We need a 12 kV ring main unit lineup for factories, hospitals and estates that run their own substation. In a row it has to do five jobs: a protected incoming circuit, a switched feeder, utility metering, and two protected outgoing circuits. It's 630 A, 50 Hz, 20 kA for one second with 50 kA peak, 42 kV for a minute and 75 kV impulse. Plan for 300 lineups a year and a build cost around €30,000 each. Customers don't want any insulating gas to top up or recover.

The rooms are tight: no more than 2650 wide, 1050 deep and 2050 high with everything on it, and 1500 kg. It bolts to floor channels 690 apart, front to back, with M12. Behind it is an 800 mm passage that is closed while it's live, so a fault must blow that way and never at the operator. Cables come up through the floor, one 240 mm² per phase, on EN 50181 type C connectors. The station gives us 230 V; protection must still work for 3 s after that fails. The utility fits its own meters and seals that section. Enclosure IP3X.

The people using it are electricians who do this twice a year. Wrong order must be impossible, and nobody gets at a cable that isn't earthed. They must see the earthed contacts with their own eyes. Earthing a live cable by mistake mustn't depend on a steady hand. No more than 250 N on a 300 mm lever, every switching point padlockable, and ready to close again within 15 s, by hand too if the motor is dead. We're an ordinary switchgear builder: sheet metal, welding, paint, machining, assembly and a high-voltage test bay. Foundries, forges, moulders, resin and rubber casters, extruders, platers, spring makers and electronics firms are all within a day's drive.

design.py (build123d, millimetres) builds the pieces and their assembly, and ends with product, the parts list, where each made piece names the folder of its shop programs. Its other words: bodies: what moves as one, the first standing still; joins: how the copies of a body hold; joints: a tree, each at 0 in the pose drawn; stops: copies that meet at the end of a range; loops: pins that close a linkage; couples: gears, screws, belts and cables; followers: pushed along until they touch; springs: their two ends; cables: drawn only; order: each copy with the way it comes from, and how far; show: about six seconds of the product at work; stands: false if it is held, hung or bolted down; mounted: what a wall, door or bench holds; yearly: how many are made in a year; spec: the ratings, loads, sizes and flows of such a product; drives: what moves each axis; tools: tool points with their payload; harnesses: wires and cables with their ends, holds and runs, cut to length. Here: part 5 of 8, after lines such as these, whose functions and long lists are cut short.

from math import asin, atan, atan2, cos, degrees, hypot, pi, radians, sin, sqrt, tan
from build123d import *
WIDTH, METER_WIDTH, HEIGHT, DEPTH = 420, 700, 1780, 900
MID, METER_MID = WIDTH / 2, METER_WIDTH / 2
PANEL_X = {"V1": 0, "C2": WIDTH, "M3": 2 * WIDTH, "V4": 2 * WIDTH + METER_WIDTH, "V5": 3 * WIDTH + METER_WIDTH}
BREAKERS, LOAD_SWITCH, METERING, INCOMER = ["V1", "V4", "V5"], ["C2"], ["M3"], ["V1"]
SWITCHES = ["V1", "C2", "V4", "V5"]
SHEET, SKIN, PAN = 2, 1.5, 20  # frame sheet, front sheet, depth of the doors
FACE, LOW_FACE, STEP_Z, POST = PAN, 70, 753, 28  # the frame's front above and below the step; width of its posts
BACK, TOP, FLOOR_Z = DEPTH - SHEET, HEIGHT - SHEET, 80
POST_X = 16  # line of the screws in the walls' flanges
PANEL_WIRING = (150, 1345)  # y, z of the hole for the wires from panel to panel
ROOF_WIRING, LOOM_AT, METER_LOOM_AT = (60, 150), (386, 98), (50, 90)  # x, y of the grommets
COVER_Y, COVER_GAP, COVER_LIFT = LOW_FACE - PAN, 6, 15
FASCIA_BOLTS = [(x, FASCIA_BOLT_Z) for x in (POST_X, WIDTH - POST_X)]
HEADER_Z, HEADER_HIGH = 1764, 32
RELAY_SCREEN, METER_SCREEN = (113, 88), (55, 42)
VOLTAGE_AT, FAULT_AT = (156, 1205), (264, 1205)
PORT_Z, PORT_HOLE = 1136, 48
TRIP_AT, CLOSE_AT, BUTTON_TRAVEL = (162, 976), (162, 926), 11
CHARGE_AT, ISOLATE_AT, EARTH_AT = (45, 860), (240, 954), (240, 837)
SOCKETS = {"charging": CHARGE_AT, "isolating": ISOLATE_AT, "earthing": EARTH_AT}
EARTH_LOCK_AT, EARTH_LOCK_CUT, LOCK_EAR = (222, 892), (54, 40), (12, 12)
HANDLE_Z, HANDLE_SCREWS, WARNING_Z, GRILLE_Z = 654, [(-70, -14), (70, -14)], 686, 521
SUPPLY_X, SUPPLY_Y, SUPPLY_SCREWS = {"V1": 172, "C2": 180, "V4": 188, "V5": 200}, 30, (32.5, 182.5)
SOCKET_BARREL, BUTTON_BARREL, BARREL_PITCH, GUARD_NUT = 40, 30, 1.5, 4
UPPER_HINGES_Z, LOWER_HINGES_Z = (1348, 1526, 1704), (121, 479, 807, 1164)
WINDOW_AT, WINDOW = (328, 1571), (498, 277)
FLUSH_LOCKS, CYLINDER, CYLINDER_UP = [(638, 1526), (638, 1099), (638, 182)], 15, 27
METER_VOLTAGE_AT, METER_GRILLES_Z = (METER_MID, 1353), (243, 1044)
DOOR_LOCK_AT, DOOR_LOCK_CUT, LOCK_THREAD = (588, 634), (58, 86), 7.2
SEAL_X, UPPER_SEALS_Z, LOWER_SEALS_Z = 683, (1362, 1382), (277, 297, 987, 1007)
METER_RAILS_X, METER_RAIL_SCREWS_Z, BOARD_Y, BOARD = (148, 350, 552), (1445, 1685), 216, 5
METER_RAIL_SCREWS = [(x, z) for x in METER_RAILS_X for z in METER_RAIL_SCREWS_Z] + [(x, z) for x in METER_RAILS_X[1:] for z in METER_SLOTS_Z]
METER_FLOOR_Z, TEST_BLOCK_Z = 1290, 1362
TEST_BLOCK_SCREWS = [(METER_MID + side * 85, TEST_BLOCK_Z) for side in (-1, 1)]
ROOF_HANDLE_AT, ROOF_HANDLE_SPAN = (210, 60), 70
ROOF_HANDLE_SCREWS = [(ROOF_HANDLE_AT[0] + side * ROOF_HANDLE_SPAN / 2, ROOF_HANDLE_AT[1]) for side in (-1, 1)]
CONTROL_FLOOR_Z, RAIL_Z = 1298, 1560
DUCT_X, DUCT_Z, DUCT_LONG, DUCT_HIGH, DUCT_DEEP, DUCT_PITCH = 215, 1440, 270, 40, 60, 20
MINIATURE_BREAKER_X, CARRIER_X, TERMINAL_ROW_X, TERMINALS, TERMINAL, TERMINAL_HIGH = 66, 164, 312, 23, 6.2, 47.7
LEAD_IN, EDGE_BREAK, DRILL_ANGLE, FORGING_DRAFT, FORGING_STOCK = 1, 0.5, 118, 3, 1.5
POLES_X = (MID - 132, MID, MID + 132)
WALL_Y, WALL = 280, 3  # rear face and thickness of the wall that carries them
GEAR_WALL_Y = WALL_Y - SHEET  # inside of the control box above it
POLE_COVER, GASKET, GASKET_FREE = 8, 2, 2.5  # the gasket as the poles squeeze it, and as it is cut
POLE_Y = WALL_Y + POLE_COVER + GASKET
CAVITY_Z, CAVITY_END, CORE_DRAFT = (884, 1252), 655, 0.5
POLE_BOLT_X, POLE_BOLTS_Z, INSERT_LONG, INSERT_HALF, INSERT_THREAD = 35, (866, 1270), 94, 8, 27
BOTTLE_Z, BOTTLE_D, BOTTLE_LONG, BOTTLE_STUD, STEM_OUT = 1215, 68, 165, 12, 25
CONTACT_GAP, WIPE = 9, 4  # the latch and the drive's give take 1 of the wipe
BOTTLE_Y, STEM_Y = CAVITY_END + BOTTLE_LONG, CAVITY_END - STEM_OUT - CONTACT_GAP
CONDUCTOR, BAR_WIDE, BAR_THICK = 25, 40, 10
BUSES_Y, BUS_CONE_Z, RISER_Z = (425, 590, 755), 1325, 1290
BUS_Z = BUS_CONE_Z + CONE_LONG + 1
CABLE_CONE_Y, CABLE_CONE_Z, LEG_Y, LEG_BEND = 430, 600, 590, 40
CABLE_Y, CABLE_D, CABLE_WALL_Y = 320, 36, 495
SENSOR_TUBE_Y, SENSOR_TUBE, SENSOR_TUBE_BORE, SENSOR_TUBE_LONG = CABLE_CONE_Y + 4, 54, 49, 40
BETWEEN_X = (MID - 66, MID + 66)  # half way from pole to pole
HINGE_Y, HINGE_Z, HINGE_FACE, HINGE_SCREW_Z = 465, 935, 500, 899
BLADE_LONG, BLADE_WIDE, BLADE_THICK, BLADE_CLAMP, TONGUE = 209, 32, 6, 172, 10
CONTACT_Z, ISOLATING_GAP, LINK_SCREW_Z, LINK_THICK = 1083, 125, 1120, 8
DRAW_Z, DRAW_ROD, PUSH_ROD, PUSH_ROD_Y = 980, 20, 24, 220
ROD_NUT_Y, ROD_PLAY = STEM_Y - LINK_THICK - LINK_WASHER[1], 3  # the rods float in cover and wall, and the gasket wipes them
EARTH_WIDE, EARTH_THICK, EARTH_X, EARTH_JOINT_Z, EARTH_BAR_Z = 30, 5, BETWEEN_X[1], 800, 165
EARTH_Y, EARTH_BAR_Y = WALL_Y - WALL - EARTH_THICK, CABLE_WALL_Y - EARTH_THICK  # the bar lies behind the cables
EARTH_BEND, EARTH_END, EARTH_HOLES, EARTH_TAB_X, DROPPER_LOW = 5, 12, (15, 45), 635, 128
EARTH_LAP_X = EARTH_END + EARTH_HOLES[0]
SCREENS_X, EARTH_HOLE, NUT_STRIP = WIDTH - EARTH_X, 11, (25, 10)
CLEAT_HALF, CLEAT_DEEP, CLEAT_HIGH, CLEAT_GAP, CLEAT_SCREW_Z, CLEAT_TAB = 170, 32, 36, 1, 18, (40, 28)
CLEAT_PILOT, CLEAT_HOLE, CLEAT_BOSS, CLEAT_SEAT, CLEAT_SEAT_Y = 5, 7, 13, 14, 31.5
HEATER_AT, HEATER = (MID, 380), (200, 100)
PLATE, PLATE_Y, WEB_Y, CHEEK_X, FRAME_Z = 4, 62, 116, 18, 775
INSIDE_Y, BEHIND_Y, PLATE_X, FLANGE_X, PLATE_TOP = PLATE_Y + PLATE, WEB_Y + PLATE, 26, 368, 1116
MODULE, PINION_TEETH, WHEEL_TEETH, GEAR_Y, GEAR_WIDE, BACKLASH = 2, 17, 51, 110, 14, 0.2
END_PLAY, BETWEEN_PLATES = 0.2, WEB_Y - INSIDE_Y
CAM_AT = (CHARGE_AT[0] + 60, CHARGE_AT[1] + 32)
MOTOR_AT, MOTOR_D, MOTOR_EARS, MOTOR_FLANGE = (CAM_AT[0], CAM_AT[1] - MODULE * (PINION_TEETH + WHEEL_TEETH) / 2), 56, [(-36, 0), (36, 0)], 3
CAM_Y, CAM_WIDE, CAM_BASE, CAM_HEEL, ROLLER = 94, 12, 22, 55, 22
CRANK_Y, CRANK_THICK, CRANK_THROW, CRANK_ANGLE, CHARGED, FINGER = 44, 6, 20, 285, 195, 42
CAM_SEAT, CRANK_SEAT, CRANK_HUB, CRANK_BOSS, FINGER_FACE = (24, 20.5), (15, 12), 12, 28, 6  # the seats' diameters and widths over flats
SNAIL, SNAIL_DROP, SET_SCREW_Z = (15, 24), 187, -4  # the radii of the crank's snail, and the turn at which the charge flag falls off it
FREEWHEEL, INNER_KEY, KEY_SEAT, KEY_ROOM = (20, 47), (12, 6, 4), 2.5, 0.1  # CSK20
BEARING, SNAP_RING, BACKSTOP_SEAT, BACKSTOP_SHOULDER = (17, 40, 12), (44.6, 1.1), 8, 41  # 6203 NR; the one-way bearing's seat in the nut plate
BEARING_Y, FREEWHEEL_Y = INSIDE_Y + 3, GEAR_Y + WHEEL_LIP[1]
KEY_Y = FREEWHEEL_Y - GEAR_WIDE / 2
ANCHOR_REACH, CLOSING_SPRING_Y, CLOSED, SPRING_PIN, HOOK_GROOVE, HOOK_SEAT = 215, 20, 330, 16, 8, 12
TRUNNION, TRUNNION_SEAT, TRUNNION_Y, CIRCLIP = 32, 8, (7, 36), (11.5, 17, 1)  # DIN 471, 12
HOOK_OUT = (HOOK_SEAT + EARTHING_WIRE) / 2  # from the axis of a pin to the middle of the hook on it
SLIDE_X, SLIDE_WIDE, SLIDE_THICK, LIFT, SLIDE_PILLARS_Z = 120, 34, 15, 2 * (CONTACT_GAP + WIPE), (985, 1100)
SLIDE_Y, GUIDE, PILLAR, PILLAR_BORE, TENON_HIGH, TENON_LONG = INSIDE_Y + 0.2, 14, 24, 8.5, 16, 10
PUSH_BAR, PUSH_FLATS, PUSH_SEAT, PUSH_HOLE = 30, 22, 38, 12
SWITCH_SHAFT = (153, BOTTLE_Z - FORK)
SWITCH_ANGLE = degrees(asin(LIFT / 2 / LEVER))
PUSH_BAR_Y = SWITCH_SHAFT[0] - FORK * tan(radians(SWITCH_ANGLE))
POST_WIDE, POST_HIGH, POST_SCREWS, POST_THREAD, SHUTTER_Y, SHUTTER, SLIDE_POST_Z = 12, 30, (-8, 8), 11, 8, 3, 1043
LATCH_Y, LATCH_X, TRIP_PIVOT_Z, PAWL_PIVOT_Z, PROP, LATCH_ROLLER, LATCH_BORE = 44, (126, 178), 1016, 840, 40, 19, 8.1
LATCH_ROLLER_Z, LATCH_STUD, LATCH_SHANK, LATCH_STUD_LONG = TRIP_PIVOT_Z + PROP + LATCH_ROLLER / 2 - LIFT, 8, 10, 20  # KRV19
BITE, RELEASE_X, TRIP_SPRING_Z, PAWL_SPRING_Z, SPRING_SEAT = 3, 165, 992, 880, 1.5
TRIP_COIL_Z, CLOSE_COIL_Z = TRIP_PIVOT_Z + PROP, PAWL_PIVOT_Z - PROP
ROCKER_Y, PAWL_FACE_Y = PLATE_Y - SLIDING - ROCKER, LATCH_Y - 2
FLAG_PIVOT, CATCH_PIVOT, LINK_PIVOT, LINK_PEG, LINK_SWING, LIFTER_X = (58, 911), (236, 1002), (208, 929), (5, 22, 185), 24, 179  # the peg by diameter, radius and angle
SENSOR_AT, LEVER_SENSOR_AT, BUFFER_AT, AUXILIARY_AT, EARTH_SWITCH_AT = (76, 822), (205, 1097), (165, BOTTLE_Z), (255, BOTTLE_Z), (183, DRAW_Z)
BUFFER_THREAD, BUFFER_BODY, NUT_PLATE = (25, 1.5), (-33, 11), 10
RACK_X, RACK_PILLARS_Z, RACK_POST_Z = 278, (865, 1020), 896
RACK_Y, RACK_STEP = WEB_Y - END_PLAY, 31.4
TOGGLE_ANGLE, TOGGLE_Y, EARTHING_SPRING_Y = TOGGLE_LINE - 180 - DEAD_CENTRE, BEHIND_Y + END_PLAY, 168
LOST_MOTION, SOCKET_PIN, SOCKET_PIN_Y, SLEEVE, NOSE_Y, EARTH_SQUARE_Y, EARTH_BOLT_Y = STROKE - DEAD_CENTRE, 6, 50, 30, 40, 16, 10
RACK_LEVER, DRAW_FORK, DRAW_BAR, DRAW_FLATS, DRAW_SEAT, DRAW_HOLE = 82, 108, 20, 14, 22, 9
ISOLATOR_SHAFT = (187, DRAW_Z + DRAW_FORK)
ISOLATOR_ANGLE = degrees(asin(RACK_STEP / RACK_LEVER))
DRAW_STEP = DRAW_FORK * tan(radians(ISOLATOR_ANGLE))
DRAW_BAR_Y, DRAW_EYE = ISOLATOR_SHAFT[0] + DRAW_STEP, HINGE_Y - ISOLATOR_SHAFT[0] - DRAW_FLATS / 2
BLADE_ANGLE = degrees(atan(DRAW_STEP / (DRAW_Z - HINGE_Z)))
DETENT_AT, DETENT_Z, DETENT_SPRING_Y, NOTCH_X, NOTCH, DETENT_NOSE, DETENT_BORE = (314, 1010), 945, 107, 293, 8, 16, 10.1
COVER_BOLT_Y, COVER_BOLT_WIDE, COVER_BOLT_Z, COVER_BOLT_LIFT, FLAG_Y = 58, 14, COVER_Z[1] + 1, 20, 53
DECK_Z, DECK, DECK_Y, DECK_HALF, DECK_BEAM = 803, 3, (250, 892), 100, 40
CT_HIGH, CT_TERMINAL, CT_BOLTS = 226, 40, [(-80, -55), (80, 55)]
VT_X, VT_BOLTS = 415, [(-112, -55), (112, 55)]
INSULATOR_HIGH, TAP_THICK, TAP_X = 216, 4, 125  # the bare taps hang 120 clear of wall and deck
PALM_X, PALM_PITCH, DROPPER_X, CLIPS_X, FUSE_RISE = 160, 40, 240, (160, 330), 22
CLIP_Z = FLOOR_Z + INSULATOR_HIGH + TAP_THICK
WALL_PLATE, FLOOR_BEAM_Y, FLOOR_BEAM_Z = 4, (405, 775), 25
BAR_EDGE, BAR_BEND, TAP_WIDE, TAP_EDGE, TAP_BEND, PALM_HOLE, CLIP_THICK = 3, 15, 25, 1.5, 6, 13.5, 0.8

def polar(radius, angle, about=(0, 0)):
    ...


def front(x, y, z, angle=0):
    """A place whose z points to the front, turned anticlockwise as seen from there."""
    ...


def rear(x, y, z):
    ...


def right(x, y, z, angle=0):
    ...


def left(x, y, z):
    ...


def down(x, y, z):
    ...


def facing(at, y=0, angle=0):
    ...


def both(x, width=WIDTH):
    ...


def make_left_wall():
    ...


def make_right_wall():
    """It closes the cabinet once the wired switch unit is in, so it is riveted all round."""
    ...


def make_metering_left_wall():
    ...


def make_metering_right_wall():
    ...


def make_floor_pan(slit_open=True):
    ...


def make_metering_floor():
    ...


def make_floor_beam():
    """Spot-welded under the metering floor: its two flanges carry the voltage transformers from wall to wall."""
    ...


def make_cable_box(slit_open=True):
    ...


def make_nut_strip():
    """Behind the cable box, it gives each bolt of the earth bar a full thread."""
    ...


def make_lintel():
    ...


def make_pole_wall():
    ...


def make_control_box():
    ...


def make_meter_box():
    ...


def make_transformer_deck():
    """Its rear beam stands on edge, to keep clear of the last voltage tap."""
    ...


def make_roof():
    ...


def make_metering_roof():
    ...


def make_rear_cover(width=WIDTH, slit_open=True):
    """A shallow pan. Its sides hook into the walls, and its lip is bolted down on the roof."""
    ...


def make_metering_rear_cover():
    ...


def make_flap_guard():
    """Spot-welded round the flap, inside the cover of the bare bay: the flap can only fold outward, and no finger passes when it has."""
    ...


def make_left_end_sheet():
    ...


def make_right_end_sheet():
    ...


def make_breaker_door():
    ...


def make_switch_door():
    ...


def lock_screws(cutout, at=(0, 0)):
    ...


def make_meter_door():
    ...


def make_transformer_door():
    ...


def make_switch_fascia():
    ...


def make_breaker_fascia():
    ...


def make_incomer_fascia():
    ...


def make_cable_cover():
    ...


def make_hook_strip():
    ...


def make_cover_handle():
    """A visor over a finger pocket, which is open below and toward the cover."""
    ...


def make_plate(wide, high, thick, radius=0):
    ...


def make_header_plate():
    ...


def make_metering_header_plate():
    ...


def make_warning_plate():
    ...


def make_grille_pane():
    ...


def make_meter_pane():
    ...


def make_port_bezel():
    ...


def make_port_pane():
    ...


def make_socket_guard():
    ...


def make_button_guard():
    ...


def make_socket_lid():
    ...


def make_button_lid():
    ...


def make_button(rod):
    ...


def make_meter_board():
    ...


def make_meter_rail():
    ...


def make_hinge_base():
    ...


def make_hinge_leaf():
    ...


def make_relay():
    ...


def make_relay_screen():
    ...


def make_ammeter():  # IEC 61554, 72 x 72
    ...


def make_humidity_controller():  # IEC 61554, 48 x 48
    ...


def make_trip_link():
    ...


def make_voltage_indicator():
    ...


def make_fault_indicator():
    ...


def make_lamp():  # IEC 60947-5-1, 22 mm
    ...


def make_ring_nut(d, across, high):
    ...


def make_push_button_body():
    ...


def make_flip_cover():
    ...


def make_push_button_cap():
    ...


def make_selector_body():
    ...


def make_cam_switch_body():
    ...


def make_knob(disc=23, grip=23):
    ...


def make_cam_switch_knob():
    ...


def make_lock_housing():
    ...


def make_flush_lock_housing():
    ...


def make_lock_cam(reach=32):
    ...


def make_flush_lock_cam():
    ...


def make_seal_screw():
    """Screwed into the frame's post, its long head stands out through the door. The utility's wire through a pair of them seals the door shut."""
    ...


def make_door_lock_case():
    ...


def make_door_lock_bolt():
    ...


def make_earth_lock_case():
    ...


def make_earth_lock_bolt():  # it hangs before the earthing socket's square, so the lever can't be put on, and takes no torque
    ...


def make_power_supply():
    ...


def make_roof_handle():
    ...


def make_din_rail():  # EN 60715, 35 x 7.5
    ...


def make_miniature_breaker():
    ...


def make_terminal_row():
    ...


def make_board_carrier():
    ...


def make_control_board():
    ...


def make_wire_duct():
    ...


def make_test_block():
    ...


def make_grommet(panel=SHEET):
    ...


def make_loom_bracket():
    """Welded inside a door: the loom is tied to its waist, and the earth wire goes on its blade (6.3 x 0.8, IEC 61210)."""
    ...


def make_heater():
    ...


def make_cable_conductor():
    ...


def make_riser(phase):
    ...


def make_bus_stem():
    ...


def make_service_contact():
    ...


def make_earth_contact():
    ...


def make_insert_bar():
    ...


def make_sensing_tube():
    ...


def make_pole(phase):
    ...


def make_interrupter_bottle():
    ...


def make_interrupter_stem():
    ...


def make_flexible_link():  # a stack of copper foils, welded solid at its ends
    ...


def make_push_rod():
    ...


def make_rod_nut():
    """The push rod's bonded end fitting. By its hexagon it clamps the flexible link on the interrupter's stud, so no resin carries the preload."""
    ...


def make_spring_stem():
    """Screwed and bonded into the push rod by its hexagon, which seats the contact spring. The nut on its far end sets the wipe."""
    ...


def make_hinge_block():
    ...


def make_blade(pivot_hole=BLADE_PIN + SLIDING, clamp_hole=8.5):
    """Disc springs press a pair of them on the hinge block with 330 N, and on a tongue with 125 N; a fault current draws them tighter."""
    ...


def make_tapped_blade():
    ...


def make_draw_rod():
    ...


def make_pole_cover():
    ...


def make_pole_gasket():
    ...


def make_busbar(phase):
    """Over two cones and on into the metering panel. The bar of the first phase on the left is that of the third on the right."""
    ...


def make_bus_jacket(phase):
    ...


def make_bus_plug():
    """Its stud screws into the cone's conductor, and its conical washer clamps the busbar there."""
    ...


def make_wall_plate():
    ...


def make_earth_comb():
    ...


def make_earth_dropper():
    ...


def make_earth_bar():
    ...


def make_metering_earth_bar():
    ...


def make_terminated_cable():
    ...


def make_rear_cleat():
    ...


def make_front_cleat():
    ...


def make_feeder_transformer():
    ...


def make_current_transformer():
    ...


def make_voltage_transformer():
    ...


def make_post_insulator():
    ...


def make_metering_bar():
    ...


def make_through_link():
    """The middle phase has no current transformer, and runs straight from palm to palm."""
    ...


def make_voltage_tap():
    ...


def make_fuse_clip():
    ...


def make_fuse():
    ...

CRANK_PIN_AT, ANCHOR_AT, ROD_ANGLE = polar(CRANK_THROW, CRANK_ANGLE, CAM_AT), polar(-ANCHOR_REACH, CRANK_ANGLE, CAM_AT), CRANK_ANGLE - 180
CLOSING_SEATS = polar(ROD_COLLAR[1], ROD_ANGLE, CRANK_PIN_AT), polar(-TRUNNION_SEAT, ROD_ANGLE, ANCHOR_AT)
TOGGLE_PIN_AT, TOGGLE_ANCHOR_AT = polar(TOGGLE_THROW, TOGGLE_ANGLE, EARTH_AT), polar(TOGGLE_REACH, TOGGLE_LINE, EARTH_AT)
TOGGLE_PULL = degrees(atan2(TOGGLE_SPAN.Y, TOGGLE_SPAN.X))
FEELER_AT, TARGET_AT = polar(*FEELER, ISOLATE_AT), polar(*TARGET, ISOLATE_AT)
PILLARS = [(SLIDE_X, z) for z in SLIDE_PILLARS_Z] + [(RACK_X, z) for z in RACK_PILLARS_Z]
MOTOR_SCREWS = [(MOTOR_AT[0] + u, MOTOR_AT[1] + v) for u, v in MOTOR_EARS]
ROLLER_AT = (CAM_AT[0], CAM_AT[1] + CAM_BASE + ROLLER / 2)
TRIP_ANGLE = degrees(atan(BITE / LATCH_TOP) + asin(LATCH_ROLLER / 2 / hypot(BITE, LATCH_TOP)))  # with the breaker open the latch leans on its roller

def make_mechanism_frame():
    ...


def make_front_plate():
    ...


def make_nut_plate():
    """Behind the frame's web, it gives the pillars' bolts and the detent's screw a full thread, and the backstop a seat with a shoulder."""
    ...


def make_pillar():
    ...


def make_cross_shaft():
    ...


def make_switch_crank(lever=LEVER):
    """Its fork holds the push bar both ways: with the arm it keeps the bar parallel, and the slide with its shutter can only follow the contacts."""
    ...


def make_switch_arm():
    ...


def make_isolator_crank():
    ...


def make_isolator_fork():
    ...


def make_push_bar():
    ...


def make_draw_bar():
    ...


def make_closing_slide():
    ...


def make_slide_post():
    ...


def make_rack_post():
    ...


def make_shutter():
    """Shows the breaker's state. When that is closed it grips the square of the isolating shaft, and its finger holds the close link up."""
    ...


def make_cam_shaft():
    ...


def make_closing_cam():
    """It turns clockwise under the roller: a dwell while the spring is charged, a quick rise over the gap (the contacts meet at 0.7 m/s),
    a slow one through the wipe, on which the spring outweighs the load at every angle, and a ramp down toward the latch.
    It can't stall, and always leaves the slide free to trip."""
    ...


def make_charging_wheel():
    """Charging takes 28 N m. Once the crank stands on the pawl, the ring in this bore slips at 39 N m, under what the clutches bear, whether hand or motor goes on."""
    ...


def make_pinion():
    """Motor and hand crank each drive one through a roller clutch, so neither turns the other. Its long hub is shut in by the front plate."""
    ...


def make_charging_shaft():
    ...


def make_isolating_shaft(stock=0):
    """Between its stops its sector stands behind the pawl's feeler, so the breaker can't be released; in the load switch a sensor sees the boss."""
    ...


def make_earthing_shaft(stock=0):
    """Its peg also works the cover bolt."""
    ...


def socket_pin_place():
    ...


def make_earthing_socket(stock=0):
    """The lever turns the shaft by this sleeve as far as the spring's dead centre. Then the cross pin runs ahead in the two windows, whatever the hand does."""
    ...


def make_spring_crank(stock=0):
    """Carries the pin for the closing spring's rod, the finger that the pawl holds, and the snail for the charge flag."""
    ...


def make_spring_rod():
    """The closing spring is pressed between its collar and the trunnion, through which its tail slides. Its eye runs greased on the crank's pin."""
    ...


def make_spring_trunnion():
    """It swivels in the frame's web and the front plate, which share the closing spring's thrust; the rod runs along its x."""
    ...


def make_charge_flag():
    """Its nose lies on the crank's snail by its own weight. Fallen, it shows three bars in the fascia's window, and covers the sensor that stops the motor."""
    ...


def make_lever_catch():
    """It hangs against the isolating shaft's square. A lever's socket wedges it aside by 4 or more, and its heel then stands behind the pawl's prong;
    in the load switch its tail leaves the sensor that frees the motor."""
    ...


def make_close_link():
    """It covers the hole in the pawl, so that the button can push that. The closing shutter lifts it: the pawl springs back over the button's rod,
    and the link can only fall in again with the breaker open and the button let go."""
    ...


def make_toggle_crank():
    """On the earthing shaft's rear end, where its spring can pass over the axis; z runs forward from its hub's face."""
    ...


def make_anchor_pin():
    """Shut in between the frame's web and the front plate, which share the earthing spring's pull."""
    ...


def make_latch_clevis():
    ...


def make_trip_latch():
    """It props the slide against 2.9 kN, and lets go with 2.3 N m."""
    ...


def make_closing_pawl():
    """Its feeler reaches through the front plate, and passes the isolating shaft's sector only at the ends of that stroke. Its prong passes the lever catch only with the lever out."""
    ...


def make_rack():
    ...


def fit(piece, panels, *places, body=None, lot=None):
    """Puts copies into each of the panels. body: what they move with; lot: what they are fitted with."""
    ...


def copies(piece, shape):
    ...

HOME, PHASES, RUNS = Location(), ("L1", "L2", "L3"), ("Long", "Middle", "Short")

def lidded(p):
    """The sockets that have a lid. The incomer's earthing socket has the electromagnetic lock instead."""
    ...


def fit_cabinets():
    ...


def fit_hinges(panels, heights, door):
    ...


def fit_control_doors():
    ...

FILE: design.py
def fit_fascias_and_covers():
    fit("Incomer fascia", INCOMER, HOME)
    fit("Switch fascia", LOAD_SWITCH, HOME)
    fit("Breaker fascia", BREAKERS[1:], HOME)
    fit("Bolt M6x12", SWITCHES, *[facing(at, PAN - SKIN) for at in FASCIA_BOLTS])
    fit("Voltage indicator", SWITCHES, facing(VOLTAGE_AT))
    fit("Fault indicator", SWITCHES, facing(FAULT_AT))
    fit("Port bezel", SWITCHES, *[front(x, 0, PORT_Z) for x in POLES_X])
    fit("Port pane", SWITCHES, rear(MID, SKIN, PORT_Z))
    for name, at in SOCKETS.items():
        fit("Socket guard", SWITCHES, facing(at), lot=f"{name} lid")
        fit("Socket nut", SWITCHES, rear(at[0], SKIN, at[1]))
    for panel in SWITCHES:
        for lid, at in lidded(panel).items():
            fit("Socket lid", [panel], facing(at), body=lid, lot=lid)
    for panels, piece, lid, at in ((SWITCHES, "Trip button", "trip lid", TRIP_AT), (BREAKERS, "Close button", "close lid", CLOSE_AT)):
        fit("Button guard", panels, facing(at), lot=lid)
        fit("Button lid", panels, facing(at), body=lid, lot=lid)
        fit("Button nut", panels, rear(at[0], SKIN, at[1]))
        fit(piece, panels, facing(at), body=piece.lower())
    fit("Earth lock case", INCOMER, facing(EARTH_LOCK_AT))
    fit("Earth lock bolt", INCOMER, facing(EARTH_LOCK_AT), body="earth lock")
    fit("Screw M4x8", INCOMER, *[rear(x, SKIN, z) for x, z in lock_screws(EARTH_LOCK_CUT, EARTH_LOCK_AT)], lot="lock")
    fit("Cable cover", SWITCHES, HOME, body="cover")
    fit("Hook strip", SWITCHES, *[right(x, 0, 0) for x in both(POST_X)], body="cover")
    fit("Cover handle", SWITCHES, front(MID, COVER_Y, HANDLE_Z), body="cover")
    fit("Tapping screw", SWITCHES, *[rear(MID + u, COVER_Y + SKIN, HANDLE_Z + v) for u, v in HANDLE_SCREWS], body="cover", lot="handle")
    fit("Warning plate", SWITCHES, front(MID, COVER_Y, WARNING_Z), body="cover")
    fit("Grille pane", SWITCHES, rear(MID, COVER_Y + SKIN, GRILLE_Z), body="cover")


def fit_control_gear():
    wall = GEAR_WALL_Y
    fit("DIN rail", SWITCHES, front(MID, wall, RAIL_Z))
    fit("Miniature breaker", SWITCHES, front(MINIATURE_BREAKER_X, wall - 2, RAIL_Z))
    fit("Board carrier", SWITCHES, front(CARRIER_X, wall - 2, RAIL_Z))
    fit("Control board", SWITCHES, front(CARRIER_X, wall - 17, RAIL_Z))
    fit("Terminal row", SWITCHES, front(TERMINAL_ROW_X, wall - 2, RAIL_Z))
    fit("Wire duct", SWITCHES, front(DUCT_X, wall, DUCT_Z))
    fit("Grommet", SWITCHES, Pos(*ROOF_WIRING, HEIGHT), Pos(*LOOM_AT, CONTROL_FLOOR_Z + SHEET), Pos(*LOOM_AT, STEP_Z + SHEET))
    fit("Wall grommet", list(PANEL_X)[1:], right(SHEET, *PANEL_WIRING))
    for panel in SWITCHES:
        fit("Power supply", [panel], Pos(SUPPLY_X[panel], SUPPLY_Y, HEIGHT))
        fit("Supply screw", [panel], *[down(SUPPLY_X[panel], SUPPLY_Y + y, TOP) for y in SUPPLY_SCREWS])


def fit_pole(phase, x, bus_y):
    def one(piece, *places, body=None):
        fit(piece, SWITCHES, *[Pos(x, 0, 0) * place for place in places], body=body, lot=phase)

    stem, blades, outer = f"stem {phase}", f"blades {phase}", TONGUE / 2 + BLADE_THICK
    clamp = polar(BLADE_CLAMP, 90 - BLADE_ANGLE, (HINGE_Y, HINGE_Z))
    for piece in (f"Pole {phase}", "Cable conductor", "Service contact", "Earth contact", "Flexible link"):
        one(piece, HOME)
    one("Bus stem", Pos(0, bus_y, RISER_Z))
    one(f"Riser {phase}", Pos(0, bus_y, RISER_Z) * Rot(0, 0, 90))
    one("Insert bar", *[rear(0, POLE_Y, z) for z in POLE_BOLTS_Z])
    one("Sensing tube", rear(0, SENSOR_TUBE_Y, CABLE_CONE_Z))
    one("Interrupter bottle", front(0, BOTTLE_Y, BOTTLE_Z))
    one("Interrupter stem", front(0, BOTTLE_Y - CONTACT_GAP, BOTTLE_Z), body=stem)
    one("Push rod", rear(0, PUSH_ROD_Y, BOTTLE_Z), body=stem)
    one("Rod nut", front(0, ROD_NUT_Y, BOTTLE_Z), body=stem)
    one("Link washer", rear(0, ROD_NUT_Y, BOTTLE_Z), body=stem)
    one("Spring stem", front(0, PUSH_ROD_Y, BOTTLE_Z), body=stem)
    one("Stem nut", front(0, PUSH_BAR_Y - PUSH_FLATS / 2, BOTTLE_Z), body=stem)
    one("Contact spring", rear(0, PUSH_BAR_Y + PUSH_FLATS / 2, BOTTLE_Z))
    one("Contact screw", front(0, CAVITY_END - LINK_THICK, LINK_SCREW_Z), front(0, HINGE_FACE - 8, HINGE_SCREW_Z))
    one("Hinge block", Pos(0, HINGE_Y, HINGE_Z))
    one("Pivot screw", left(TONGUE / 2, HINGE_Y, HINGE_Z), body=blades)
    one("Blade pin", right(-12, HINGE_Y + DRAW_STEP, DRAW_Z), body="draw bar")
    one("Blade", right(-outer, HINGE_Y, HINGE_Z, -BLADE_ANGLE), body=blades)
    one("Tapped blade", right(TONGUE / 2, HINGE_Y, HINGE_Z, -BLADE_ANGLE), body=blades)
    one("Blade screw", left(-outer, *clamp), body=blades)
    one("Draw rod", rear(0, DRAW_BAR_Y + DRAW_FLATS / 2, DRAW_Z), body="draw bar")
    one("Rod screw", front(0, DRAW_BAR_Y - DRAW_FLATS / 2, DRAW_Z), body="draw bar")
    one("Comb bolt", front(0, EARTH_Y, CONTACT_Z))
    one("Bus plug", Pos(0, bus_y, BUS_Z + BAR_THICK))
    one("Terminated cable", front(0, CABLE_CONE_Y, CABLE_CONE_Z))
    for at in (x - POLE_BOLT_X, x + POLE_BOLT_X):  # the outermost ones also hold the mechanism
        outermost = not POLES_X[0] < at < POLES_X[2]
        fit("Pole bolt", SWITCHES, *[front(at, WALL_Y - WALL - PLATE * outermost, z) for z in POLE_BOLTS_Z], lot="outer" if outermost else "inner")


def fit_bars():
    for k, (x, y) in enumerate(zip(POLES_X, BUSES_Y)):
        for piece in ("busbar", "bus jacket"):
            fit(f"{RUNS[k]} {piece}", SWITCHES[:1], Pos(x, y, BUS_Z))
            fit(f"{RUNS[2 - k]} {piece}", SWITCHES[3:], Pos(x, y, BUS_Z) * Rot(0, 0, 180))
    fit("Pole gasket", SWITCHES, front(0, POLE_Y - GASKET + GASKET_FREE, 0))
    fit("Pole cover", SWITCHES, front(0, POLE_Y - GASKET, 0))
    fit("Earth comb", SWITCHES, front(0, WALL_Y - WALL, 0))
    fit("Earth dropper", SWITCHES, rear(EARTH_X, 0, 0) * Rot(0, 0, 90))
    fit("Earth bolt", SWITCHES, front(EARTH_X, EARTH_Y - EARTH_THICK, EARTH_JOINT_Z), lot="comb")
    fit("Earth nut", SWITCHES, rear(EARTH_X, WALL_Y, EARTH_JOINT_Z), lot="comb")
    fit("Nut strip", SWITCHES, rear(0, CABLE_WALL_Y + SHEET, EARTH_BAR_Z))
    fit("Earth bolt", SWITCHES, front(EARTH_X, EARTH_BAR_Y - EARTH_THICK, EARTH_BAR_Z), lot="dropper")
    fit("Earth bolt", SWITCHES, front(SCREENS_X, EARTH_BAR_Y, EARTH_BAR_Z), lot="screens")
    for panels, start, angle, lap in ((SWITCHES[:2], 0, 0, WIDTH + EARTH_LAP_X), (SWITCHES[2:], WIDTH, 180, -EARTH_LAP_X)):  # each points toward the metering panel
        fit("Earth bar", panels, front(start, CABLE_WALL_Y, EARTH_BAR_Z, angle))
        fit("Earth bolt", panels, front(lap, EARTH_BAR_Y - EARTH_THICK, EARTH_BAR_Z), lot="lap")
    fit("Metering earth bar", METERING, front(0, CABLE_WALL_Y, EARTH_BAR_Z))
    fit("Flange bolt", METERING, front(EARTH_TAB_X, EARTH_BAR_Y, EARTH_BAR_Z), lot="earth")
    fit("Flange nut", METERING, rear(EARTH_TAB_X, CABLE_WALL_Y + SHEET, EARTH_BAR_Z), lot="earth")
    fit("Earth nut", METERING, *[rear(x, CABLE_WALL_Y, EARTH_BAR_Z) for x in both(EARTH_LAP_X, METER_WIDTH)], lot="lap")
    fit("Feeder transformer", SWITCHES, front(MID, CABLE_WALL_Y, CABLE_CONE_Z))
    fit("Bolt M8x20", SWITCHES, *[rear(x, CABLE_WALL_Y + SHEET, CABLE_CONE_Z) for x in BETWEEN_X], lot="feeder")
    fit("Rear cleat", SWITCHES, Pos(MID, CABLE_Y, FLOOR_Z))
    fit("Front cleat", SWITCHES, Pos(MID, CABLE_Y, FLOOR_Z) * Rot(0, 0, 180))
    fit("Cleat screw", SWITCHES, *[front(x, CABLE_Y - CLEAT_SEAT_Y, FLOOR_Z + CLEAT_SCREW_Z) for x in BETWEEN_X])
    fit("Heater", SWITCHES, facing(HEATER_AT, CABLE_WALL_Y))


def fit_metering():
    def one(piece, *places, **more):
        fit(piece, METERING, *places, **more)

    fit_hinges(METERING, UPPER_HINGES_Z, "upper door")
    fit_hinges(METERING, LOWER_HINGES_Z, "lower door")
    one("Meter door", HOME, body="upper door")
    one("Metering header plate", front(METER_MID, 0, HEADER_Z), body="upper door")
    one("Meter pane", facing(WINDOW_AT, SKIN + 4), body="upper door")
    one("Voltage indicator", facing(METER_VOLTAGE_AT), body="upper door")
    one("Transformer door", HOME, body="lower door")
    one("Grille pane", *[rear(METER_MID, SKIN, z) for z in METER_GRILLES_Z], body="lower door")
    one("Door lock case", facing(DOOR_LOCK_AT), body="lower door")
    one("Door lock bolt", facing(DOOR_LOCK_AT), body="door bolt")
    one("Screw M4x8", *[rear(x, SKIN, z) for x, z in lock_screws(DOOR_LOCK_CUT, DOOR_LOCK_AT)], body="lower door", lot="lock")
    for k, (at, door) in enumerate(zip(FLUSH_LOCKS, ("upper door", "lower door", "lower door"))):
        one("Flush lock housing", facing(at), body=door, lot=door)
        one("Flush lock nut", rear(at[0], SKIN, at[1]), body=door, lot=door)
        one("Flush lock cam", facing(at), body=f"lock {k + 1}", lot=door)
    one("Seal screw", *[front(SEAL_X, FACE, z) for z in UPPER_SEALS_Z + LOWER_SEALS_Z])
    one("Meter board", HOME)
    one("Grommet", Pos(*METER_LOOM_AT, METER_FLOOR_Z))
    one("Roof handle", Pos(*ROOF_HANDLE_AT, HEIGHT))
    one("Screw M4x8", *[down(x, y, TOP) for x, y in ROOF_HANDLE_SCREWS], lot="handle")
    one("Meter rail", *[Pos(x, 0, 0) for x in METER_RAILS_X])
    one("Test block", front(METER_MID, BOARD_Y, TEST_BLOCK_Z))
    one("Tapping screw", *[facing(at, BOARD_Y - SKIN) for at in METER_RAIL_SCREWS], *[facing(at, BOARD_Y - 2) for at in TEST_BLOCK_SCREWS], lot="board")
    one("Wall plate", right(SHEET, 0, 0), right(METER_WIDTH - SHEET - WALL_PLATE, 0, 0))
    for y in BUSES_Y[::2]:
        one("Current transformer", Pos(METER_MID, y, DECK_Z))
        one("Bolt M8x20", *[Pos(METER_MID + u, y + v, DECK_Z + 12) for u, v in CT_BOLTS], lot="deck")
        one("Metering bar", Pos(0, y, 0), Pos(METER_WIDTH, y, 0) * Rot(0, 0, 180))
        one("Terminal bolt", *[Pos(x, y, DECK_Z + CT_HIGH + BAR_THICK) for x in both(METER_MID - CT_TERMINAL, METER_WIDTH)])
    one("Through link", Pos(0, BUSES_Y[1], BUS_Z - BAR_THICK))
    for y in BUSES_Y:
        one("Voltage transformer", Pos(VT_X, y, FLOOR_Z))
        one("Bolt M8x20", *[Pos(VT_X + u, y + v, FLOOR_Z + 12) for u, v in VT_BOLTS], lot="floor")
        one("Post insulator", Pos(CLIPS_X[0], y, FLOOR_Z), lot="floor")
        one("Voltage tap", Pos(0, y, 0))
        one("Fuse clip", *[Pos(x, y, CLIP_Z) for x in CLIPS_X])
        one("Bolt M8x20", *[Pos(x, y, CLIP_Z + CLIP_THICK) for x in CLIPS_X], lot="clip")
        one("Fuse", right(CLIPS_X[0] - 12.5, y, CLIP_Z + FUSE_RISE))
        one("Palm bolt", *[Pos(x, y, BUS_Z + BAR_THICK) for x in both(PALM_X, METER_WIDTH) + both(PALM_X + PALM_PITCH, METER_WIDTH)])
        one("Palm plate", *[down(x, y, BUS_Z - BAR_THICK - tap) for x, tap in zip(both(PALM_X + PALM_PITCH / 2, METER_WIDTH), (TAP_THICK, 0))])


def meshed(at):
    """The angle at which a pinion meshes with the charging wheel."""
    bearing = degrees(atan2(at[1] - CAM_AT[1], at[0] - CAM_AT[0]))
    return bearing * (1 + WHEEL_TEETH / PINION_TEETH) + 180 + 180 / PINION_TEETH


def fit_mechanisms():
    def one(piece, *places, **more):
        fit(piece, SWITCHES, *places, **more)

    one("Mechanism frame", HOME)
    one("Nut plate", front(0, BEHIND_Y + NUT_PLATE, 0))
    one("Front plate", HOME)
    one("Pillar", *[rear(SLIDE_X, INSIDE_Y, z) for z in SLIDE_PILLARS_Z], lot="slide")
    one("Pillar", *[front(RACK_X, WEB_Y, z) for z in RACK_PILLARS_Z], lot="rack")
    one("Bolt M8x70", *[facing(at, PLATE_Y) for at in PILLARS], lot="pillar")
    for body, (y, z), angle, x, crank, fork in (("switch shaft", SWITCH_SHAFT, SWITCH_ANGLE, SLIDE_X, "Switch crank", "Switch arm"),
                                                ("isolator shaft", ISOLATOR_SHAFT, ISOLATOR_ANGLE, RACK_X, "Isolator crank", "Isolator fork")):
        one("Cross shaft", right(0, y, z), body=body)
        one("Bush 25", left(CHEEK_X, y, z), right(WIDTH - CHEEK_X, y, z), lot="cheek")
        one(crank, right(x, y, z, angle), body=body)
        one(fork, right(WIDTH - x, y, z, angle), body=body)
    one("Push bar", Pos(0, PUSH_BAR_Y, BOTTLE_Z), body="push bar")
    one("Opening spring", rear(BETWEEN_X[0], PUSH_BAR_Y + PUSH_FLATS / 2, BOTTLE_Z))
    one("Buffer", rear(BUFFER_AT[0], BEHIND_Y, BUFFER_AT[1]))
    one("Closing slide", front(0, SLIDE_Y + SLIDE_THICK, 0), body="slide")
    one("Slide post", front(SLIDE_X, SLIDE_Y, SLIDE_POST_Z), body="slide")
    one("Cam roller", rear(ROLLER_AT[0], SLIDE_Y + SLIDE_THICK, ROLLER_AT[1]), body="slide")
    one("Latch roller", right(SLIDE_X + POST_WIDE / 2, LATCH_Y, LATCH_ROLLER_Z), body="slide")
    one("Roller nut", left(SLIDE_X - POST_WIDE / 2, LATCH_Y, LATCH_ROLLER_Z), body="slide")
    one("Shutter", HOME, body="slide")
    one("Screw M5x12", front(SLIDE_X, SHUTTER_Y, SLIDE_POST_Z + POST_SCREWS[1]), body="slide", lot="post")
    one("Cam shaft", facing(CAM_AT, WEB_Y), body="cam")
    one("Backstop", facing(CAM_AT, BEHIND_Y + BACKSTOP_SEAT))  # its inner ring is pressed on the shaft (n6), and turns with it
    one("Ball bearing", facing(CAM_AT, BEARING_Y))
    one("Closing cam", facing(CAM_AT, CAM_Y), body="cam")
    one("Charging wheel", facing(CAM_AT, GEAR_Y), body="cam")  # it drives the cam through the freewheel, and stands still while the spring fires
    one("Freewheel", facing(CAM_AT, FREEWHEEL_Y), body="cam")
    one("Spring crank", facing(CAM_AT, CRANK_Y), body="cam")
    one("Set screw", facing(CAM_AT, CRANK_Y) * right(CRANK_BOSS / 2, 0, SET_SCREW_Z), body="cam", lot="crank")
    one("Shaft key", Pos(CAM_AT[0], KEY_Y, CAM_AT[1] + FREEWHEEL[0] / 2 - KEY_SEAT) * Rot(0, 0, 90), body="cam")
    one("Slip ring", facing(CAM_AT, GEAR_Y), body="cam")
    one("Anchor pin", rear(TOGGLE_ANCHOR_AT[0], INSIDE_Y, TOGGLE_ANCHOR_AT[1]))
    one("Spring trunnion", facing(ANCHOR_AT, WEB_Y, ROD_ANGLE), body="trunnion")
    one("Circlip", facing(ANCHOR_AT, BEHIND_Y + END_PLAY + CIRCLIP[2], ROD_ANGLE), body="trunnion")
    one("Spring rod", facing(CRANK_PIN_AT, CLOSING_SPRING_Y, ROD_ANGLE) * right(0, 0, 0), body="spring rod")
    one("Closing spring", facing(CLOSING_SEATS[0], CLOSING_SPRING_Y, ROD_ANGLE) * right(0, 0, 0))
    one("Charging shaft", facing(CHARGE_AT, WEB_Y), body="charging shaft")
    one("Motor case", facing(MOTOR_AT, BEHIND_Y))
    one("Motor shaft", facing(MOTOR_AT, BEHIND_Y, meshed(MOTOR_AT)), body="motor")
    for body, at, y in (("motor", MOTOR_AT, WEB_Y - MOTOR_FLANGE - END_PLAY), ("hand pinion", CHARGE_AT, WEB_Y - END_PLAY)):
        one("Pinion", facing(at, y, meshed(at)), body=body, lot=body)
    one("Roller clutch", facing(CHARGE_AT, WEB_Y - END_PLAY - EDGE_BREAK), body="hand pinion")
    one("Motor screw", *[facing(at, WEB_Y - MOTOR_FLANGE) for at in MOTOR_SCREWS])
    fit("Charge flag", BREAKERS, HOME, body="charge flag")
    fit("Lever screw", BREAKERS, facing(FLAG_PIVOT, PLATE_Y), lot="plate")
    one("Lever catch", HOME, body="lever catch")
    one("Lever screw", facing(CATCH_PIVOT, PLATE_Y), lot="plate")
    fit("Charge sensor", BREAKERS, rear(SENSOR_AT[0], INSIDE_Y, SENSOR_AT[1]))
    fit("Lever sensor", LOAD_SWITCH, rear(LEVER_SENSOR_AT[0], INSIDE_Y, LEVER_SENSOR_AT[1]))
    fit("Service sensor", LOAD_SWITCH, rear(TARGET_AT[0], BEHIND_Y, TARGET_AT[1]))
    for panels, z, coil, coil_z in ((SWITCHES, TRIP_PIVOT_Z, "trip coil", TRIP_COIL_Z), (BREAKERS, PAWL_PIVOT_Z, "close coil", CLOSE_COIL_Z)):
        fit("Latch clevis", panels, Pos(0, 0, z))
        fit("Latch pin", panels, right(LATCH_X[0] - PLATE, LATCH_Y, z))
        fit("Solenoid case", panels, front(RELEASE_X, INSIDE_Y, coil_z), lot=coil)
        fit("Solenoid plunger", panels, front(RELEASE_X, INSIDE_Y, coil_z), body=coil, lot=coil)
    one("Trip latch", Pos(0, LATCH_Y, TRIP_PIVOT_Z) * Rot(TRIP_ANGLE, 0, 0), body="trip latch")
    one("Trip spring", front(RELEASE_X, WEB_Y + SPRING_SEAT, TRIP_SPRING_Z))
    fit("Closing pawl", BREAKERS, Pos(0, LATCH_Y, PAWL_PIVOT_Z), body="pawl")
    fit("Close link", BREAKERS, HOME, body="close link")
    fit("Lever screw", BREAKERS, facing(LINK_PIVOT, PAWL_FACE_Y), body="pawl", lot="pawl")
    fit("Pawl spring", BREAKERS, front(RELEASE_X, WEB_Y + SPRING_SEAT, PAWL_SPRING_Z))
    for body, (x, z), free in (("auxiliary switch", AUXILIARY_AT, 0), ("earth switch", EARTH_SWITCH_AT, 3)):
        one("Position switch case", rear(x, WEB_Y, z))
        one("Position switch plunger", rear(x, WEB_Y + free, z), body=body)
    one("Isolating shaft", facing(ISOLATE_AT, WEB_Y), body="isolator")
    one("Earthing shaft", facing(EARTH_AT, WEB_Y), body="earthing shaft")
    one("Socket pin", facing(EARTH_AT, WEB_Y) * socket_pin_place() * Pos(0, 0, -SLEEVE / 2), body="earthing shaft")
    one("Earthing socket", facing(EARTH_AT, WEB_Y), body="earthing socket")
    one("Toggle crank", facing(EARTH_AT, TOGGLE_Y), body="earthing shaft")
    one("Earthing spring", facing(polar(-HOOK_OUT, TOGGLE_PULL, TOGGLE_PIN_AT), EARTHING_SPRING_Y, TOGGLE_PULL) * right(0, 0, 0))
    one("Rack", front(0, RACK_Y, 0), body="rack")
    one("Rack post", front(RACK_X, RACK_Y - SLIDE_THICK, RACK_POST_Z), body="rack")
    one("Cover bolt", front(0, COVER_BOLT_Y + SHUTTER, 0), body="cover bolt")
    fit("Position flag", BREAKERS, HOME, body="rack")
    fit("Crank blind", LOAD_SWITCH, HOME, body="rack")
    one("Screw M5x12", front(RACK_X, FLAG_Y, RACK_POST_Z + POST_SCREWS[1]), body="rack", lot="post")
    one("Draw bar", Pos(0, DRAW_BAR_Y, DRAW_Z), body="draw bar")
    one("Detent lever", facing(DETENT_AT, RACK_Y), body="detent")
    one("Shoulder screw", facing(DETENT_AT, WEB_Y))
    one("Detent spring", right(DETENT_AT[0] + 8, DETENT_SPRING_Y, DETENT_Z))
    one("Interlock leaf", HOME)
    one("Interlock block", right(MID, 0, 0))


fit_cabinets()
fit_control_doors()
fit_fascias_and_covers()
fit_control_gear()
for pole in zip(PHASES, POLES_X, BUSES_Y):
    fit_pole(*pole)
fit_bars()
fit_metering()
fit_mechanisms()

if __name__ == "__main__":
    assembly = Compound(children=[
        *copies("Left wall", make_left_wall()),  # Left wall
        *copies("Right wall", make_right_wall()),  # Right wall
        *copies("Floor pan", make_floor_pan()),  # Floor pan
        *copies("Cable box", make_cable_box()),  # Cable box
        *copies("Nut strip", make_nut_strip()),  # Nut strip

        *copies("Lintel", make_lintel()),  # Lintel
        *copies("Pole wall", make_pole_wall()),  # Pole wall
        *copies("Control box", make_control_box()),  # Control box
        *copies("Roof", make_roof()),  # Roof
        *copies("Rear cover", make_rear_cover()),  # Rear cover
        *copies("Metering left wall", make_metering_left_wall()),  # Metering left wall
        *copies("Metering right wall", make_metering_right_wall()),  # Metering right wall
        *copies("Metering floor", make_metering_floor()),  # Metering floor
        *copies("Floor beam", make_floor_beam()),  # Floor beam
        *copies("Meter box", make_meter_box()),  # Meter box
        *copies("Transformer deck", make_transformer_deck()),  # Transformer deck
        *copies("Metering roof", make_metering_roof()),  # Metering roof
        *copies("Metering rear cover", make_metering_rear_cover()),  # Metering rear cover
        *copies("Flap guard", make_flap_guard()),  # Flap guard
        *copies("Left end sheet", make_left_end_sheet()),  # Left end sheet
        *copies("Right end sheet", make_right_end_sheet()),  # Right end sheet
        *copies("Breaker door", make_breaker_door()),  # Breaker door
        *copies("Switch door", make_switch_door()),  # Switch door
        *copies("Meter door", make_meter_door()),  # Meter door
        *copies("Transformer door", make_transformer_door()),  # Transformer door
        *copies("Incomer fascia", make_incomer_fascia()),  # Incomer fascia
        *copies("Switch fascia", make_switch_fascia()),  # Switch fascia
        *copies("Breaker fascia", make_breaker_fascia()),  # Breaker fascia
        *copies("Cable cover", make_cable_cover()),  # Cable cover
        *copies("Hook strip", make_hook_strip()),  # Hook strip
        *copies("Cover handle", make_cover_handle()),  # Cover handle
        *copies("Header plate", make_header_plate()),  # Header plate
        *copies("Metering header plate", make_metering_header_plate()),  # Metering header plate
        *copies("Warning plate", make_warning_plate()),  # Warning plate
        *copies("Grille pane", make_grille_pane()),  # Grille pane
        *copies("Meter pane", make_meter_pane()),  # Meter pane
        *copies("Port bezel", make_port_bezel()),  # Port bezel
        *copies("Port pane", make_port_pane()),  # Port pane
        *copies("Socket guard", make_socket_guard()),  # Socket guard
        *copies("Socket lid", make_socket_lid()),  # Socket lid
        *copies("Socket nut", make_ring_nut(SOCKET_BARREL, 46, GUARD_NUT)),  # Socket nut
        *copies("Button guard", make_button_guard()),  # Button guard
        *copies("Button lid", make_button_lid()),  # Button lid
        *copies("Button nut", make_ring_nut(BUTTON_BARREL, 36, GUARD_NUT)),  # Button nut
        *copies("Trip button", make_button(41)),  # Trip button
        *copies("Close button", make_button(37)),  # Close button
        *copies("Meter board", make_meter_board()),  # Meter board
        *copies("Meter rail", make_meter_rail()),  # Meter rail
        *copies("Hinge base", make_hinge_base()),  # Hinge base
        *copies("Hinge leaf", make_hinge_leaf()),  # Hinge leaf
        *copies("Relay", make_relay()),  # Relay
        *copies("Relay screen", make_relay_screen()),  # Relay screen
        *copies("Ammeter", make_ammeter()),  # Ammeter
        *copies("Ammeter screen", make_plate(*METER_SCREEN, 0.8)),  # Ammeter screen
        *copies("Humidity controller", make_humidity_controller()),  # Humidity controller
        *copies("Trip link", make_trip_link()),  # Trip link
        *copies("Voltage indicator", make_voltage_indicator()),  # Voltage indicator
        *copies("Fault indicator", make_fault_indicator()),  # Fault indicator
        *copies("Red lamp", make_lamp()),  # Red lamp
        *copies("Green lamp", make_lamp()),  # Green lamp
        *copies("Yellow lamp", make_lamp()),  # Yellow lamp
        *copies("Device nut", make_ring_nut(22, 27, 5)),  # Device nut
        *copies("Flush lock nut", make_ring_nut(22, 27, 5)),  # Flush lock nut
        *copies("Seal screw", make_seal_screw()),  # Seal screw
        *copies("Flip cover", make_flip_cover()),  # Flip cover
        *copies("Push button body", make_push_button_body()),  # Push button body
        *copies("Green cap", make_push_button_cap()),  # Green cap
        *copies("Red cap", make_push_button_cap()),  # Red cap
        *copies("Cam switch body", make_cam_switch_body()),  # Cam switch body
        *copies("Cam switch knob", make_cam_switch_knob()),  # Cam switch knob
        *copies("Selector body", make_selector_body()),  # Selector body
        *copies("Selector knob", make_knob()),  # Selector knob
        *copies("Lock housing", make_lock_housing()),  # Lock housing
        *copies("Lock cam", make_lock_cam()),  # Lock cam
        *copies("Flush lock housing", make_flush_lock_housing()),  # Flush lock housing
        *copies("Flush lock cam", make_flush_lock_cam()),  # Flush lock cam
        *copies("Door lock case", make_door_lock_case()),  # Door lock case
        *copies("Door lock bolt", make_door_lock_bolt()),  # Door lock bolt
        *copies("Earth lock case", make_earth_lock_case()),  # Earth lock case
        *copies("Earth lock bolt", make_earth_lock_bolt()),  # Earth lock bolt
        *copies("Power supply", make_power_supply()),  # Power supply
        *copies("Roof handle", make_roof_handle()),  # Roof handle
        *copies("Loom bracket", make_loom_bracket()),  # Loom bracket
        *copies("Heater", make_heater()),  # Heater
        *copies("Wall grommet", make_grommet(2 * SHEET)),  # Wall grommet
        *copies("DIN rail", make_din_rail()),  # DIN rail
        *copies("Miniature breaker", make_miniature_breaker()),  # Miniature breaker
        *copies("Terminal row", make_terminal_row()),  # Terminal row
        *copies("Board carrier", make_board_carrier()),  # Board carrier
        *copies("Control board", make_control_board()),  # Control board
        *copies("Wire duct", make_wire_duct()),  # Wire duct
        *copies("Test block", make_test_block()),  # Test block
        *copies("Grommet", make_grommet()),  # Grommet
        *copies("Pole L1", make_pole(0)),  # Pole L1
        *copies("Pole L2", make_pole(1)),  # Pole L2
        *copies("Pole L3", make_pole(2)),  # Pole L3
        *copies("Riser L1", make_riser(0)),  # Riser L1
        *copies("Riser L2", make_riser(1)),  # Riser L2
        *copies("Riser L3", make_riser(2)),  # Riser L3
        *copies("Bus stem", make_bus_stem()),  # Bus stem
        *copies("Cable conductor", make_cable_conductor()),  # Cable conductor
        *copies("Service contact", make_service_contact()),  # Service contact
        *copies("Earth contact", make_earth_contact()),  # Earth contact
        *copies("Flexible link", make_flexible_link()),  # Flexible link
        *copies("Insert bar", make_insert_bar()),  # Insert bar
        *copies("Sensing tube", make_sensing_tube()),  # Sensing tube
        *copies("Interrupter bottle", make_interrupter_bottle()),  # Interrupter bottle
        *copies("Interrupter stem", make_interrupter_stem()),  # Interrupter stem
        *copies("Push rod", make_push_rod()),  # Push rod
        *copies("Rod nut", make_rod_nut()),  # Rod nut
        *copies("Spring stem", make_spring_stem()),  # Spring stem
        *copies("Hinge block", make_hinge_block()),  # Hinge block
        *copies("Blade", make_blade()),  # Blade
        *copies("Tapped blade", make_tapped_blade()),  # Tapped blade
        *copies("Draw rod", make_draw_rod()),  # Draw rod
        *copies("Pole gasket", make_pole_gasket()),  # Pole gasket
        *copies("Pole cover", make_pole_cover()),  # Pole cover
        *copies("Long busbar", make_busbar(0)),  # Long busbar
        *copies("Middle busbar", make_busbar(1)),  # Middle busbar
        *copies("Short busbar", make_busbar(2)),  # Short busbar
        *copies("Long bus jacket", make_bus_jacket(0)),  # Long bus jacket
        *copies("Middle bus jacket", make_bus_jacket(1)),  # Middle bus jacket
        *copies("Short bus jacket", make_bus_jacket(2)),  # Short bus jacket
        *copies("Bus plug", make_bus_plug()),  # Bus plug
        *copies("Wall plate", make_wall_plate()),  # Wall plate
        *copies("Earth comb", make_earth_comb()),  # Earth comb
        *copies("Earth dropper", make_earth_dropper()),  # Earth dropper
        *copies("Earth bar", make_earth_bar()),  # Earth bar
        *copies("Metering earth bar", make_metering_earth_bar()),  # Metering earth bar
        *copies("Terminated cable", make_terminated_cable()),  # Terminated cable
        *copies("Rear cleat", make_rear_cleat()),  # Rear cleat
        *copies("Front cleat", make_front_cleat()),  # Front cleat
        *copies("Feeder transformer", make_feeder_transformer()),  # Feeder transformer
        *copies("Current transformer", make_current_transformer()),  # Current transformer
        *copies("Voltage transformer", make_voltage_transformer()),  # Voltage transformer
        *copies("Post insulator", make_post_insulator()),  # Post insulator
        *copies("Metering bar", make_metering_bar()),  # Metering bar
        *copies("Through link", make_through_link()),  # Through link
        *copies("Voltage tap", make_voltage_tap()),  # Voltage tap
        *copies("Fuse clip", make_fuse_clip()),  # Fuse clip
        *copies("Fuse", make_fuse()),  # Fuse
        *copies("Mechanism frame", make_mechanism_frame()),  # Mechanism frame
        *copies("Nut plate", make_nut_plate()),  # Nut plate
        *copies("Front plate", make_front_plate()),  # Front plate
        *copies("Pillar", make_pillar()),  # Pillar
        *copies("Cross shaft", make_cross_shaft()),  # Cross shaft
        *copies("Switch crank", make_switch_crank()),  # Switch crank
        *copies("Switch arm", make_switch_arm()),  # Switch arm
        *copies("Isolator crank", make_isolator_crank()),  # Isolator crank
        *copies("Isolator fork", make_isolator_fork()),  # Isolator fork
        *copies("Push bar", make_push_bar()),  # Push bar
        *copies("Draw bar", make_draw_bar()),  # Draw bar
        *copies("Closing slide", make_closing_slide()),  # Closing slide
        *copies("Slide post", make_slide_post()),  # Slide post
        *copies("Shutter", make_shutter()),  # Shutter
        *copies("Cam shaft", make_cam_shaft()),  # Cam shaft
        *copies("Closing cam", make_closing_cam()),  # Closing cam
        *copies("Charging wheel", make_charging_wheel()),  # Charging wheel
        *copies("Pinion", make_pinion()),  # Pinion
        *copies("Charging shaft", make_charging_shaft()),  # Charging shaft
        *copies("Isolating shaft", make_isolating_shaft()),  # Isolating shaft
        *copies("Earthing shaft", make_earthing_shaft()),  # Earthing shaft
        *copies("Earthing socket", make_earthing_socket()),  # Earthing socket
        *copies("Toggle crank", make_toggle_crank()),  # Toggle crank
        *copies("Spring crank", make_spring_crank()),  # Spring crank
        *copies("Anchor pin", make_anchor_pin()),  # Anchor pin
        *copies("Spring rod", make_spring_rod()),  # Spring rod
        *copies("Spring trunnion", make_spring_trunnion()),  # Spring trunnion
        *copies("Charge flag", make_charge_flag()),  # Charge flag
        *copies("Lever catch", make_lever_catch()),  # Lever catch
        *copies("Close link", make_close_link()),  # Close link
        *copies("Latch clevis", make_latch_clevis()),  # Latch clevis
        *copies("Trip latch", make_trip_latch()),  # Trip latch
        *copies("Closing pawl", make_closing_pawl()),  # Closing pawl
        *copies("Rack", make_rack()),  # Rack
        *copies("Rack post", make_rack_post()),  # Rack post
